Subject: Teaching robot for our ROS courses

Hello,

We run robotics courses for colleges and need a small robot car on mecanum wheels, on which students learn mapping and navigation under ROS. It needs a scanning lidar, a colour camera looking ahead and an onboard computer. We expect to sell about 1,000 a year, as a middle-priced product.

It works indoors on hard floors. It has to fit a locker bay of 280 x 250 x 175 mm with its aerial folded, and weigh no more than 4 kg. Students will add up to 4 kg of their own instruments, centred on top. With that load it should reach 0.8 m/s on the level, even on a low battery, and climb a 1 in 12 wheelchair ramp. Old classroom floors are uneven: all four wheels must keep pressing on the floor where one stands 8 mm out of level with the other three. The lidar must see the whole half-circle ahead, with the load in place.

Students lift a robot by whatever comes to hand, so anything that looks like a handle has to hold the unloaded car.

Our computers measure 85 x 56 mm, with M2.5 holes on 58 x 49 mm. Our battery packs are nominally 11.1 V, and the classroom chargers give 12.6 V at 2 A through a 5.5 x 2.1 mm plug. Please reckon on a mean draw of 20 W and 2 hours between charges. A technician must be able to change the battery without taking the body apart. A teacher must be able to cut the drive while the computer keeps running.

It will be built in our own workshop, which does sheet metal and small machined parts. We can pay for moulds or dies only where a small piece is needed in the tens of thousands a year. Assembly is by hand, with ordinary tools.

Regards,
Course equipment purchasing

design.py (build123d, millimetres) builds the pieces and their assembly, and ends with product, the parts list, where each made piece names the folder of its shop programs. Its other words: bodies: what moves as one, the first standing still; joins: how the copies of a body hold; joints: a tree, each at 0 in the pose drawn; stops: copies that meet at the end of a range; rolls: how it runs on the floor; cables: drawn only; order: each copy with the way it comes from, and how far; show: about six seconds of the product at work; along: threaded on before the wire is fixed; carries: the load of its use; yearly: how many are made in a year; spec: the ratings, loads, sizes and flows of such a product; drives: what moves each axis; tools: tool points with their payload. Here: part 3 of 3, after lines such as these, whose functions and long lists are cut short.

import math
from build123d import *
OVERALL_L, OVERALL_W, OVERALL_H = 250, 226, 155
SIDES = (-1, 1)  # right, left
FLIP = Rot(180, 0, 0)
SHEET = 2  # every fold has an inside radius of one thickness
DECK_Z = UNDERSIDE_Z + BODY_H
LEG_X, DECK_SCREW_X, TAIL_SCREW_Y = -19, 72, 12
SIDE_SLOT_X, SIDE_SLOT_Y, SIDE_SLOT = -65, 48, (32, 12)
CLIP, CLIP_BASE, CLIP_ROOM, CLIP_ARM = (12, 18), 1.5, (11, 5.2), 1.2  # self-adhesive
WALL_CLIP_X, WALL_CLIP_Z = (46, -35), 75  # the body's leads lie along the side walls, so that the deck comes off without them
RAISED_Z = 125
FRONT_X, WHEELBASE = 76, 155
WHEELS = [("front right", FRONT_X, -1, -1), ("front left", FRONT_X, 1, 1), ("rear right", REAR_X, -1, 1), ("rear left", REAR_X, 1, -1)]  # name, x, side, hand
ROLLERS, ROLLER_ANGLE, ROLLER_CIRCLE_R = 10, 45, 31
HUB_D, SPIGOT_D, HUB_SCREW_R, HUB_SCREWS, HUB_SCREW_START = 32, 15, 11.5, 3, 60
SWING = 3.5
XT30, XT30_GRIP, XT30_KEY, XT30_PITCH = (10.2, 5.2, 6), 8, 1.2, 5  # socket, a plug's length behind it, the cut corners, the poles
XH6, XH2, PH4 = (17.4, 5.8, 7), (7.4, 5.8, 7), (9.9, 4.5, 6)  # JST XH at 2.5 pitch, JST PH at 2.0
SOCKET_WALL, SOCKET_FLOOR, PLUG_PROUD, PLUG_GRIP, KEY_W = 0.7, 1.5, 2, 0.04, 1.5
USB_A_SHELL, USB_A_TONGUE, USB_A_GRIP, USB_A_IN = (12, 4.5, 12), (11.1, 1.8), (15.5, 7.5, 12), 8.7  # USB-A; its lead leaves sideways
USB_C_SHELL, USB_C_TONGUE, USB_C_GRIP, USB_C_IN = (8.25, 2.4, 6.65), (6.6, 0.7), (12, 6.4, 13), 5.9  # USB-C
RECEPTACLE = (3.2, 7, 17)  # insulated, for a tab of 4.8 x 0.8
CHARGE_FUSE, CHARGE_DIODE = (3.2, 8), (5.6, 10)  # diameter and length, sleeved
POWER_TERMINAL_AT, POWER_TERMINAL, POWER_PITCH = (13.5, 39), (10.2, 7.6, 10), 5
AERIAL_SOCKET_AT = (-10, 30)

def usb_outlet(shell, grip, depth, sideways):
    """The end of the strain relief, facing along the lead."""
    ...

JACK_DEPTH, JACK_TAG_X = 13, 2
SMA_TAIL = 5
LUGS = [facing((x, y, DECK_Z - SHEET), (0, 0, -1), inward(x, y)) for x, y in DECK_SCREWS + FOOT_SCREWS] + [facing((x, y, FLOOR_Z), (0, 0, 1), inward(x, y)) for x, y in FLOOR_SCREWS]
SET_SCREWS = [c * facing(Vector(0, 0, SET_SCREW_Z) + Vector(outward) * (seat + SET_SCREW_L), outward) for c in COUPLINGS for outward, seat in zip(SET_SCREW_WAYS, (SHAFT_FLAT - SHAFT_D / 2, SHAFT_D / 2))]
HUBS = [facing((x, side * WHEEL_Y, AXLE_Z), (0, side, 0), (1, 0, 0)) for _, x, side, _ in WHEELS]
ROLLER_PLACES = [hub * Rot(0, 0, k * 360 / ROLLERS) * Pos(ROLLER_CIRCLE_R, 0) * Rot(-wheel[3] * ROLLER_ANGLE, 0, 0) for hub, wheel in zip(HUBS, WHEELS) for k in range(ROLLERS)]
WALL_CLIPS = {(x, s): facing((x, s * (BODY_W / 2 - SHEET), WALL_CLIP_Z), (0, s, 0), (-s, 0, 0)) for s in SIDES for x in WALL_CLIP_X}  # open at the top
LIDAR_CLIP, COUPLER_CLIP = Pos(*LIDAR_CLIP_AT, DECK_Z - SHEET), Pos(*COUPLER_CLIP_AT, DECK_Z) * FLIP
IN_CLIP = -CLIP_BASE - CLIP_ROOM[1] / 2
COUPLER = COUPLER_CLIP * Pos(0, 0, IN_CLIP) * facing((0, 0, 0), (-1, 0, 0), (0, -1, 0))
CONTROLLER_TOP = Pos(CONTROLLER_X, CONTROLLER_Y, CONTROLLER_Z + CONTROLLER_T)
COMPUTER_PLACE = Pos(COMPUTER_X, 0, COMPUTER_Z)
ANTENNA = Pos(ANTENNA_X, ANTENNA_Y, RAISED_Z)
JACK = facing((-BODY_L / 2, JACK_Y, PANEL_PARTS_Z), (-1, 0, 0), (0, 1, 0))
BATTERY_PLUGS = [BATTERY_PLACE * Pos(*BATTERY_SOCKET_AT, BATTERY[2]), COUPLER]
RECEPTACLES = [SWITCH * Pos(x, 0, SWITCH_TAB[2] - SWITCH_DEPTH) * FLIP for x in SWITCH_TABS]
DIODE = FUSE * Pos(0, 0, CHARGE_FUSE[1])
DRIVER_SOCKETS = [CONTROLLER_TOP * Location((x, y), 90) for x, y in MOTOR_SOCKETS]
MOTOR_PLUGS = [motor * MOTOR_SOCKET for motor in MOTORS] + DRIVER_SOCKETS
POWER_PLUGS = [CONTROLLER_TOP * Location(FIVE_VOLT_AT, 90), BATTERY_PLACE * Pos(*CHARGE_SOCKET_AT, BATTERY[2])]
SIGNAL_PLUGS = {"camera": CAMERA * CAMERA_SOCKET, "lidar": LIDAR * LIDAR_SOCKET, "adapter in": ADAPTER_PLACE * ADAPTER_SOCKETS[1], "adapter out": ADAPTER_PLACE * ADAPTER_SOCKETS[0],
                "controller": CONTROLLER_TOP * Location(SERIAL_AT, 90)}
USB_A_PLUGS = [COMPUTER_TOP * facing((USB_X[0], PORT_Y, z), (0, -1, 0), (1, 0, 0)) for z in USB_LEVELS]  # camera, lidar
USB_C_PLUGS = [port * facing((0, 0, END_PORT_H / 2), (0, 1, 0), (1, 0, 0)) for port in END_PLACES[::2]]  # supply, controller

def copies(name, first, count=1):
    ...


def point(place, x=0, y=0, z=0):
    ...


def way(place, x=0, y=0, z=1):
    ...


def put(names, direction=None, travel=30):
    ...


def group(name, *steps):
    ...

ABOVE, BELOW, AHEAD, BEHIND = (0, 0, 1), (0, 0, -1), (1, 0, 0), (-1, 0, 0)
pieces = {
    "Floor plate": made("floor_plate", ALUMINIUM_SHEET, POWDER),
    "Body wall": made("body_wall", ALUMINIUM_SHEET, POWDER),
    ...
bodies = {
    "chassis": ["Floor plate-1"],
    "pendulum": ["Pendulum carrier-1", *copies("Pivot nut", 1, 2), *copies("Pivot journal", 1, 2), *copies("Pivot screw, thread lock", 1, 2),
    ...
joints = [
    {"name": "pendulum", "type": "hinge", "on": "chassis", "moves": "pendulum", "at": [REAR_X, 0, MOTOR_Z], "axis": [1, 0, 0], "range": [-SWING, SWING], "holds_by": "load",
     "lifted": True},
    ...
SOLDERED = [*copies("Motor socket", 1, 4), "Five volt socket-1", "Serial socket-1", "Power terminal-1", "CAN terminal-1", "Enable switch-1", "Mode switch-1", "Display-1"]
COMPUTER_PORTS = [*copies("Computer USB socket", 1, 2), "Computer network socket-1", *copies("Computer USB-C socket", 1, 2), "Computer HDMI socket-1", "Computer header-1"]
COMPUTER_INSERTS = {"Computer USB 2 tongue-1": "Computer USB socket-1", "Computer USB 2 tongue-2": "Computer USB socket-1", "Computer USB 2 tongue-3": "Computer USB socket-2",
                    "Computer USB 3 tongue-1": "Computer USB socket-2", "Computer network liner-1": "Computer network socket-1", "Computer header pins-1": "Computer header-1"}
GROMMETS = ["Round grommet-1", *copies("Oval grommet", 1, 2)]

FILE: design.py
SIGNAL_HOMES = ["Camera-1", "Lidar base-1", "Serial adapter-1", "Serial adapter-1", "Serial socket-1"]
joins = [
    *[[lug, "Body wall-1", "weld"] for lug in copies("Wall lug", 1, len(LUGS))],  # TIG, through the slot and a fillet on the side away from the panel
    # A clinch nut is pressed in until the sheet flows into its groove, which is not drawn
    *[[f"Lug nut-{k}", f"Wall lug-{k}", "press"] for k in range(1, len(LUGS) + 1)],
    *[[nut, home, "press"] for nut, home in zip(copies("Bracket nut", 1, 8), ["Motor bracket-1"] * 3 + ["Motor bracket-2"] * 3 + ["Camera bracket-1"] * 2)],
    *[[nut, home, "press"] for nut, home in zip(copies("Hatch nut", 1, 6), ["Floor plate-1"] * 4 + ["Battery strap-1"] * 2)],
    *[[nut, "Main deck-1", "press"] for nut in copies("Nose nut", 1, 2)],
    *[[nut, "Pendulum carrier-1", "press"] for nut in copies("Pivot nut", 1, 2)],
    *[[bush, "Pivot saddle-1", "press"] for bush in copies("Pivot bush", 1, 2)],
    *[[pad, "Floor plate-1", "glue"] for pad in copies("Stop pad", 1, 2)],
    *[[bumper, "Body wall-1", "glue"] for bumper in copies("Tail bumper", 1, 2)],
    ["Battery pad-1", "Battery strap-1", "glue"],
    *[[clip, home, "glue"] for clip, home in zip(copies("Cable clip", 1, 6), ["Body wall-1"] * 4 + ["Main deck-1"] * 2)],
    ["Deck coupler-1", "Cable clip-6", "clamp"],
    ["Charging fuse-1", "Charging socket-1", "solder"], ["Charging diode-1", "Charging fuse-1", "solder"],  # lead to lead, under one sleeve with the tag
    *[[grommet, "Main deck-1", "snap"] for grommet in GROMMETS],
    ["Camera lens-1", "Camera-1", "glue"],  # its maker screws the lens in, focuses it and locks it with lacquer
    ["Main switch-1", "Body wall-1", "snap"],
    *[[part, "Controller board-1", "solder"] for part in SOLDERED],  # the display plugs into a soldered socket, drawn as part of it
    # Plugs are pushed in by hand, and held by their contacts and a friction latch
    ["Power plug-1", "Five volt socket-1", "press"], ["Power plug-2", "Battery-1", "press"], ["Battery plug-1", "Battery-1", "press"], ["Battery plug-2", "Deck coupler-1", "press"],
    *[[receptacle, "Main switch-1", "press"] for receptacle in copies("Switch receptacle", 1, 2)],
    *[[f"USB-A plug-{k}", f"Computer USB 2 tongue-{k}", "press"] for k in (1, 2)],
    *[[f"USB-C plug-{k}", f"Computer USB-C socket-{k}", "press"] for k in (1, 2)],
    *[[plug, home, "press"] for plug, home in zip(copies("Motor plug", 1, 8), copies("Gear motor", 1, 4) + copies("Motor socket", 1, 4))],
    *[[plug, home, "press"] for plug, home in zip(copies("Signal plug", 1, 5), SIGNAL_HOMES)],
    *[[part, "Computer board-1", "solder"] for part in COMPUTER_PORTS],  # as the computer comes from its maker
    *[[part, home, "press"] for part, home in COMPUTER_INSERTS.items()],  # each is one connector with its shell
]

# Each wheel: its body, its ten rollers, its drive, and how it is built and put on.
drives = [{"joint": "lidar", "by": ["Lidar base-1", "Lidar rotor-1"], "rated": 0.002, "peak": 0.005, "speed": 3600, "brake": False}]
tyres, wheel_building, wheel_fitting = [], [], []
for n, ((position, x, side, hand), hub_place) in enumerate(zip(WHEELS, HUBS)):
    name, out, back = f"{position} wheel", (0, side, 0), (0, -side, 0)
    outer_plate, inner_plate = copies("Right-hand wheel plate" if hand > 0 else "Left-hand wheel plate", 1 if x == FRONT_X else 3, 2)
    outer_screws, inner_screws = (copies("Plate screw, thread lock", HUB_SCREWS * (2 * n + face) + 1, HUB_SCREWS) for face in (0, 1))
    set_screws, first = copies("Set screw, thread lock", 2 * n + 1, 2), ROLLERS * n + 1
    bodies[name] = [f"{piece}-{n + 1}" for piece in ("Wheel hub", "Gear motor shaft", "Coupling", "Wheel washer", "Wheel screw, thread lock")] + [
        outer_plate, inner_plate, *outer_screws, *inner_screws, *set_screws,
        *copies("Roller sleeve", first, ROLLERS), *copies("Roller axle", first, ROLLERS), *copies("Roller lock nut", 2 * first - 1, 2 * ROLLERS)]
    joints.append({"name": name, "type": "hinge", "on": "chassis" if x == FRONT_X else "pendulum", "moves": name, "at": point(hub_place), "axis": [0, 1, 0]})
    # The bridge limits the current to 2.2 A, which gives 0.3 N m; at 12 V and the rated torque the wheel makes 284 rpm, 1.1 m/s.
    drives.append({"joint": name, "by": [f"Gear motor-{n + 1}", f"Gear motor shaft-{n + 1}"], "rated": 0.1, "peak": 0.3, "speed": 1700, "brake": False})
    tyres.append([name, *copies("Roller tread", first, ROLLERS)])
    # The inner plate is screwed down last: until then it stands off by half a millimetre, and the rollers slip in between the tabs.
    steps = [put(f"Wheel hub-{n + 1}"), put(outer_plate, out), put(outer_screws, out, 10), put(inner_plate, back)]
    for k in range(first, first + ROLLERS):
        place, roller = ROLLER_PLACES[k - 1], f"{position} roller {k - first + 1}"
        bushes, nuts = copies("Roller bush", 2 * k - 1, 2), copies("Roller lock nut", 2 * k - 1, 2)  # outer, inner
        bodies[roller] = [f"Roller core-{k}", f"Roller tread-{k}", *bushes]
        joints.append({"name": roller, "type": "hinge", "on": name, "moves": roller, "at": point(place), "axis": way(place)})
        joins += [[f"Roller tread-{k}", f"Roller core-{k}", "overmould"], *[[bush, f"Roller core-{k}", "press"] for bush in bushes]]
        # The tread is moulded over its core, not slid on
        wheel_building.append(group(roller, put(f"Roller core-{k}"), put(f"Roller tread-{k}", way(place), 35), put(bushes[0], way(place), 10), put(bushes[1], way(place, z=-1), 10),
                                    put(f"Roller sleeve-{k}", way(place), 35)))
        # The inner nut is run on to a gauge and locked with thread lock beforehand: it is the axle's head, which sets its depth and holds it against the other nut.
        wheel_building.append(group(f"{roller} axle", put(f"Roller axle-{k}"), put(nuts[1], way(place, z=-1), 10)))
        steps += [put(f"@{roller}", way(place, 1, 0, 0), 20), put(f"@{roller} axle", way(place, z=-1), 45), put(nuts[0], way(place), 10)]
    wheel_building.append(group(name, *steps, put(inner_screws, back, 10)))
    wheel_fitting += [put(f"Coupling-{n + 1}", out), *[put(screw, way(place), 10) for screw, place in zip(set_screws, SET_SCREWS[2 * n:])],
                      put(f"@{name}", out, 40), put(f"Wheel washer-{n + 1}", out), put(f"Wheel screw, thread lock-{n + 1}", out, 40)]


def motor_steps(n, direction):
    return [put([f"Gear motor-{n}", f"Gear motor shaft-{n}"], direction, 45), put(copies("Motor screw, thread lock", 4 * n - 3, 4), (0, WHEELS[n - 1][2], 0), 10)]


def pivot_steps(n, direction):
    return [put(f"Pivot journal-{n}", direction), put(f"Pivot screw, thread lock-{n}", direction)]


COMPUTER_PARTS = ["Computer board-1", "Computer heat sink-1", *COMPUTER_PORTS, *COMPUTER_INSERTS]
order = [
    put("Floor plate-1"), put(copies("Hatch nut", 1, 4), ABOVE), put(copies("Stop pad", 1, 2), ABOVE),
    *[step for n, side in enumerate(SIDES, 1) for step in (
        group(f"front drive {n}", put(f"Motor bracket-{n}"), put(copies("Bracket nut", 3 * n - 2, 3), ABOVE), *motor_steps(n, (0, -side, 0))),
        put(f"@front drive {n}", ABOVE, 60), put(copies("Bracket screw, thread lock", 3 * n - 2, 3), BELOW))],
    group("saddle", put("Pivot saddle-1"), put("Pivot bush-1", BEHIND, 10), put("Pivot bush-2", AHEAD, 10)),
    group("rear axle", put("Pendulum carrier-1"), put("Pivot nut-1", AHEAD, 10), put("Pivot nut-2", BEHIND, 10), *motor_steps(3, BELOW), *motor_steps(4, BELOW),
          put("@saddle", BELOW, 50), *pivot_steps(1, BEHIND), *pivot_steps(2, AHEAD)),
    put("@rear axle", ABOVE, 60), put(copies("Saddle screw, thread lock", 1, 4), BELOW), put(copies("Motor plug", 1, 4), ABOVE),
    group("wall", put("Body wall-1"), *[put(f"Wall lug-{k}", way(place, 1, 0, 0), 10) for k, place in enumerate(LUGS, 1)],
          *[put(f"Lug nut-{k}", way(place), 10) for k, place in enumerate(LUGS, 1)],
          put(copies("Cable clip", 1, 2), (0, 1, 0)), put(copies("Cable clip", 3, 2), (0, -1, 0)), put(copies("Tail bumper", 1, 2), BEHIND),
          put("Main switch-1", BEHIND), put(copies("Switch receptacle", 1, 2), AHEAD),
          put("Charging socket-1", BEHIND), put("Charging socket nut-1", AHEAD), put("Charging fuse-1", AHEAD), put("Charging diode-1", AHEAD)),
    put("@wall", ABOVE, 80), put(copies("Floor screw", 1, 8), BELOW),
    group("camera", put("Camera bracket-1"), put(copies("Bracket nut", 7, 2), ABOVE, 10), put(copies("Camera post", 1, 4), AHEAD), put(copies("Camera screw", 1, 4), BEHIND),
          put(["Camera-1", "Camera lens-1"], AHEAD), put(copies("Camera screw", 5, 4), AHEAD), put("Signal plug-1", BEHIND)),
    {"put": ["@camera"], "path": [[-SHEET - 0.3, 0, 0], [0, 0, 80]]}, put(copies("Bracket screw, thread lock", 7, 2), BELOW),
    group("controller", put("Controller board-1"), put(SOLDERED[:8], ABOVE), put(["Enable switch-1", "Enable switch toggle-1"], ABOVE),
          put(["Mode switch-1", "Mode switch toggle-1"], ABOVE), put("Display-1", ABOVE)),
    group("main deck", put("Main deck-1"), put(copies("Nose nut", 1, 2), BELOW), put(GROMMETS, ABOVE), put("Cable clip-5", BELOW), put("Cable clip-6", ABOVE),
          put(["Lidar base-1", "Lidar window-1", "Lidar rotor-1"], ABOVE), put(copies("Lidar screw", 1, 3), BELOW),
          put(copies("Adapter post", 1, 4), BELOW), put(copies("Adapter screw", 1, 4), ABOVE), put("Serial adapter-1", BELOW), put(copies("Adapter screw", 5, 4), BELOW),
          put(copies("Signal plug", 2, 3), BELOW), put(copies("Controller post", 1, 4), ABOVE), put(copies("Controller screw", 1, 4), BELOW),
          put("@controller", ABOVE), put(copies("Controller screw", 5, 4), ABOVE), put("Deck coupler-1", BEHIND, 20)),
    # The body's leads lie in the wall's clips by now. Their free plugs come up through the grommets as the deck goes down, the motors' through the oval ones.
    put("@main deck", ABOVE, 40), put(copies("Deck screw", 1, 2), ABOVE), put([*copies("Motor plug", 5, 4), "Power plug-1", "Signal plug-5"], ABOVE), put("Battery plug-2", BEHIND, 15),
    group("computer", put(COMPUTER_PARTS), put(copies("Computer post", 1, 4), BELOW)),
    group("raised deck", put("Raised deck-1"), put("@computer", ABOVE), put(copies("Computer screw", 1, 4), BELOW, 15),
          put("Antenna socket-1", BELOW), put("Antenna nut-1", ABOVE)),
    put("@raised deck", ABOVE, 60), put(copies("Foot screw", 1, 4), ABOVE, 50), put(copies("Nose screw", 1, 2), ABOVE),
    put(copies("USB-A plug", 1, 2), (0, -1, 0)), put(copies("USB-C plug", 1, 2), (0, 1, 0)),
    put(["Antenna coupling-1", "Antenna stem-1", "Antenna rod-1"], ABOVE),
    *wheel_building, *wheel_fitting,
    group("strap", put("Battery strap-1"), put(copies("Hatch nut", 5, 2), ABOVE, 10), put("Battery pad-1", BELOW, 45)),
    group("battery", put("Battery hatch-1"), put("Battery-1", ABOVE), put("@strap", ABOVE, 50), put(copies("Hatch screw", 5, 2), BELOW), put(["Battery plug-1", "Power plug-2"], ABOVE)),
    put("@battery", BELOW, 70), put(copies("Hatch screw", 1, 4), BELOW),
]


def plug_end(place, size, body="chassis", leaving=True):
    """Where a lead leaves or enters its plug."""
    return [body, point(place, z=size[2] + PLUG_PROUD), way(place, z=1 if leaving else -1)]


def via(x, y, z, direction):
    return ["chassis", [x, y, z], list(direction)]


def cable(d, finish, *through):
    return {"d": d, "finish": finish, "through": list(through)}


def lead_end(place, x=0, z=0, leaving=True):
    """Where a lead leaves or enters a part along its z axis."""
    return ["chassis", point(place, x, 0, z), way(place, z=1 if leaving else -1)]


def in_clip(clip, across=0, out=0):
    """A lead's way through a clip, rearward: so far toward its opening, and away from its base."""
    return [via(*at, BEHIND) for at in sorted((point(clip, e * CLIP[0] / 4, across, IN_CLIP - out) for e in SIDES), reverse=True)]

def along_wall(side, up):
    return [at for x in WALL_CLIP_X for at in in_clip(WALL_CLIPS[x, side], up)]


def through_slot(x, side, out=0, lean=(0, 0)):
    """Up through an oval grommet, so far outboard of its middle."""
    return via(x, side * (SIDE_SLOT_Y + out), DECK_Z - 1, (lean[0], side * lean[1], 1))


def motor_lead(n):
    """Up from the encoder's cap, through an oval grommet, past the controller's edge and over to the driver's socket."""
    _, x, side, _ = WHEELS[n]
    end = plug_end(DRIVER_SOCKETS[n], XH6, leaving=False)
    socket_x, socket_y, socket_z = end[1]
    if x == FRONT_X:
        slot_x = -62 if side > 0 else -67
        below = [plug_end(MOTOR_PLUGS[n], XH6), via(x - 2, side * 19, 78.5, (-0.25, side, 0)), via(66, side * 50, 77, (-0.3, side, 0)), *along_wall(side, 1),
                 via(slot_x + 10, side * 58, 75.5, (-1, -0.8 * side, 0)), through_slot(slot_x, side, 1.3, (-0.2, -0.1))]
        rise = via(slot_x, side * 54, socket_z - 1, ABOVE)
    else:
        below = [plug_end(MOTOR_PLUGS[n], XH6, "pendulum"), via(x + 1, side * 19, 78.5, (0, side, 0)), via(-75.5, side * 36, 76.5, (0, side, 0)), through_slot(-75, side, 0, (0, 0.25))]
        rise = via(-79, side * 51.5, socket_z - 1, ABOVE)
    across = [socket_x - rise[1][0], socket_y - rise[1][1], 0]
    top = via(socket_x - across[0] / 2, socket_y - across[1] / 2, socket_z + 11.5, across)
    return cable(3.5, "black rubber", *below, rise, top, end)


def hatch_loop(start, side, pole):
    """From a plug on the battery to the wall's rear clip, in a loop that lets the hatch down until the plug is in the open."""
    x, y, z = start[1]
    return [start, via(x + 7.5, y - 1.2 * side * pole, z + 8 - pole, AHEAD), via(18 + 1.2 * pole, side * 42, 71, (0, side, 0)), via(0, side * (60 + 1.2 * pole), 70, (-1, 0.2 * side, 0)),
            *in_clip(WALL_CLIPS[WALL_CLIP_X[1], side], -2.2, -1.2 * pole)]


def xt30_lead(place, pole, z, leaving=True):
    return ["chassis", point(place, pole * XT30_PITCH / 2, 0, z), way(place, z=math.copysign(1, z) * (1 if leaving else -1))]


def terminal_entry(pole):
    return ["chassis", point(CONTROLLER_TOP, POWER_TERMINAL_AT[0] + pole * POWER_PITCH / 2, POWER_TERMINAL_AT[1] + 1, 0.35 * POWER_TERMINAL[2]), [0, -1, 0]]


def charge_lead(pole):
    return hatch_loop(lead_end(POWER_PLUGS[1], pole * 1.25, XH2[2] + PLUG_PROUD), -1, pole)


PLUG_BACK = XT30[2] + XT30_GRIP
USB_A_ENDS = [lead_end(plug * usb_outlet(USB_A_SHELL, USB_A_GRIP, USB_A_IN, True), leaving=False) for plug in USB_A_PLUGS]
USB_C_ENDS = [lead_end(plug * usb_outlet(USB_C_SHELL, USB_C_GRIP, USB_C_IN, False)) for plug in USB_C_PLUGS]

# Supply rails
#   11.1 V (9 to 12.6), 10 A, 18 AWG: battery with its protection and fuse > XT30 plug > main switch > XT30 coupler on the deck > ferrules in the power terminal
#       > 10 A fuse and reverse-polarity transistor. It feeds the 5 V converter and the motor rail.
#   Motor rail, 8.8 A at most: from 11.1 V through the transistor Q3 > four bridges (2.2 A each). The enable switch alone holds Q3 on: opened, it takes the
#       supply off all four bridges, whatever the microcontroller does, and the computer runs on.
#   5 V, 3 A: converter on the controller > USB-C lead > computer (1.6 A), whose USB-A sockets feed camera (0.14 A), serial adapter and lidar (0.2 A).
#   3.3 V, 0.3 A: regulator on the controller > microcontroller, inertial sensor, display, CAN and the four encoders.
#   Charging, 12.6 V, 2 A, 22 AWG: socket > 3 A fuse > Schottky diode > XH plug > the battery's charging port. The diode keeps the socket's pin dead and blocks a reversed charger.
# Each motor: bridge U4 to U7 and timer inputs > resettable fuse F2 to F5 > socket J3 to J6 > six-core lead (two for the winding, two for the encoder's supply, A and B).
#   The firmware stops a wheel whose encoder stands still for a second; failing that, the fuse (holds 1.1 A, trips at 1.95) opens before the winding overheats.
# Controller and computer talk over the second USB-C lead. All four USB plugs come out from outside, and the raised deck then lifts off.
cables = [
    *[motor_lead(n) for n in range(len(WHEELS))],
    # Battery, main switch and the coupler on the deck
    cable(2, "red plastic", *hatch_loop(xt30_lead(BATTERY_PLUGS[0], 1, PLUG_BACK), 1, 1), via(-60, 63.5, 73.4, (-1, -0.3, 0)), via(-76, 52, 73.4, (-1, -1, 0)),
          lead_end(RECEPTACLES[1], z=RECEPTACLE[2], leaving=False)),
    cable(2, "red plastic", lead_end(RECEPTACLES[0], z=RECEPTACLE[2]), via(-85, 29.5, 76.5, (0, -1, 0)), via(-85, 22.5, 84, ABOVE), via(-93, 22, 98, (-1, 0, 0)),
          via(-114, 42, 93, (-0.3, 1, 0)), via(-115, 52, 91.5, (0, 1, 0)), xt30_lead(COUPLER, 1, PLUG_BACK, leaving=False)),
    cable(2, "black plastic", *hatch_loop(xt30_lead(BATTERY_PLUGS[0], -1, PLUG_BACK), 1, -1), via(-52, 60, 72.6, (-1, -0.8, 0)), via(-68, 40, 72, (-1, -1, 0)),
          via(-83, 27, 72, (-1, -0.2, 0)), via(-90.5, 27, 80, ABOVE), via(-90.5, 27, 87, ABOVE), via(-97, 29, 94, (-1, 0.4, 0)),
          via(-111.5, 48, 91.5, (0, 1, 0)), xt30_lead(COUPLER, -1, PLUG_BACK, leaving=False)),
    # Coupler to the power terminal
    cable(2, "red plastic", xt30_lead(COUPLER, 1, -XT30_GRIP), via(-43, 61, 102, AHEAD), via(-33, 52, 102.5, (0, -1, 0)), terminal_entry(1)),
    cable(2, "black plastic", xt30_lead(COUPLER, -1, -XT30_GRIP), via(-46, 57, 102, AHEAD), via(-38, 49, 102.5, (0, -1, 0)), terminal_entry(-1)),
    # Charging port to the socket
    cable(1.5, "red plastic", *charge_lead(1), via(-60, -63, 73, (-1, 0.4, 0)), via(-77, -48, 73, (-1, 1, 0)), lead_end(DIODE, z=CHARGE_DIODE[1], leaving=False)),
    cable(1.5, "black plastic", *charge_lead(-1), via(-52, -60, 72.3, (-1, 0.8, 0)), via(-70, -40, 72, (-1, 0.8, 0)), via(-90, -33, 75, BEHIND),
          lead_end(JACK * FLIP, JACK_TAG_X, JACK_DEPTH, leaving=False)),
    # 5 V and the controller's link, round the raised deck's left edge
    cable(3, "black rubber", USB_C_ENDS[0], via(-55, 75.5, 126, (0.4, 0, -1)), via(-50, 65, 116, (0.2, -1, 0)), via(-46, 36, 118.5, (0, -1, 0)), via(-47.5, 24, 118.5, (0, -1, 0)),
          plug_end(POWER_PLUGS[0], XH2, leaving=False)),
    cable(2.5, "black rubber", USB_C_ENDS[1], via(-88.5, 75, 125, BELOW), via(-88.5, 64, 112, (0, -1, -0.3)), via(-88.5, 22, 108, (0, -1, 0)), via(-72, 4, 113, AHEAD),
          via(-53, -12, 116.5, (0.2, -1, 0)), via(-49, -24.5, 116, (0.1, -1, 0)), plug_end(SIGNAL_PLUGS["controller"], PH4, leaving=False)),
    # Lidar and camera, up through the right grommet and the slot before the computer's sockets
    cable(2.5, "black rubber", plug_end(SIGNAL_PLUGS["lidar"], PH4), via(70, 1, 73.5, (-1, 0, -0.3)), via(38, 6, 62.2, BEHIND), plug_end(SIGNAL_PLUGS["adapter in"], PH4, leaving=False)),
    cable(2.5, "black rubber", plug_end(SIGNAL_PLUGS["adapter out"], PH4), via(29, -14.5, 62.2, (0, -1, 0)), via(18, -32, 76, (-1, -0.2, 0.6)), *in_clip(LIDAR_CLIP),
          via(-44, -46, 77, (-1, -0.3, 0)), through_slot(-54, -1), via(-58, -51, 108, (-0.3, -0.1, 1)), via(-64, -53, 132, (-0.15, 0, 1)), USB_A_ENDS[1]),
    cable(2.5, "black rubber", plug_end(SIGNAL_PLUGS["camera"], PH4), via(86, -12, 72, (0, -1, 0)), via(82, -44, 79, (-0.3, -1, 0.1)), via(64, -64, 79.2, (-1, -0.2, 0)), *along_wall(-1, 4.1),
          via(-55, -57, 79, (-0.6, 1, 0)), through_slot(-59, -1, 0, (-0.1, -0.3)), via(-62, -53, 108, (-0.3, -0.1, 1)), via(-70, -53, 128, (-0.15, 0, 1)), USB_A_ENDS[0]),
    cable(1.2, "black rubber", ["chassis", point(ANTENNA, z=-SHEET - SMA_TAIL), list(BELOW)], via(-100, 46, 113, (1, -1, 0)), via(-84, 32, 124, ABOVE),
          ["chassis", point(COMPUTER_PLACE, *AERIAL_SOCKET_AT, -2), list(ABOVE)]),
]

product = {
    "name": "Mecanum wheel ROS robot car",
    "yearly": 1000,
    "pieces": pieces,
    "bodies": bodies,
    "joins": joins,
    "joints": joints,
    "drives": drives,
    "stops": [{"joint": "pendulum", "at": SWING, "between": ["Pendulum carrier-1", "Stop pad-1"]},
              {"joint": "pendulum", "at": -SWING, "between": ["Pendulum carrier-1", "Stop pad-2"]},
              *[{"joint": "antenna", "at": at, "between": ["Antenna rod-1", "Antenna stem-1"]} for at in (0, 90)]],
    "rolls": {"along": [1, 0, 0], "wheels": tyres},  # it also runs sideways, its diagonal pairs opposed, and turns on the spot
    "tools": [{"on": "Raised deck-1", "at": [LEG_X, 0, RAISED_Z], "payload_kg": 4}],  # ahead of the computer, over the side legs and above the lidar's beam
    "carries": [{"on": ["Raised deck-1"], "newtons": 40}],
    "cables": cables,
    "order": order,
    "show": [{"move": {"antenna": 90}, "seconds": 0.8},
             {"move": {"roll": 300, "lidar": 1080}, "seconds": 1.6},
             {"move": {"roll": 0, "lidar": 2160}, "seconds": 1.6},
             *[{"move": {"pendulum": angle}, "seconds": 0.5} for angle in (SWING, -SWING, 0)],
             {"move": {"antenna": 0}, "seconds": 0.6}],
    "spec": {"size": [OVERALL_L, OVERALL_W, OVERALL_H], "grams": 2900,
             "volts": 11.1, "watts": 20, "run_hours": 2},
}
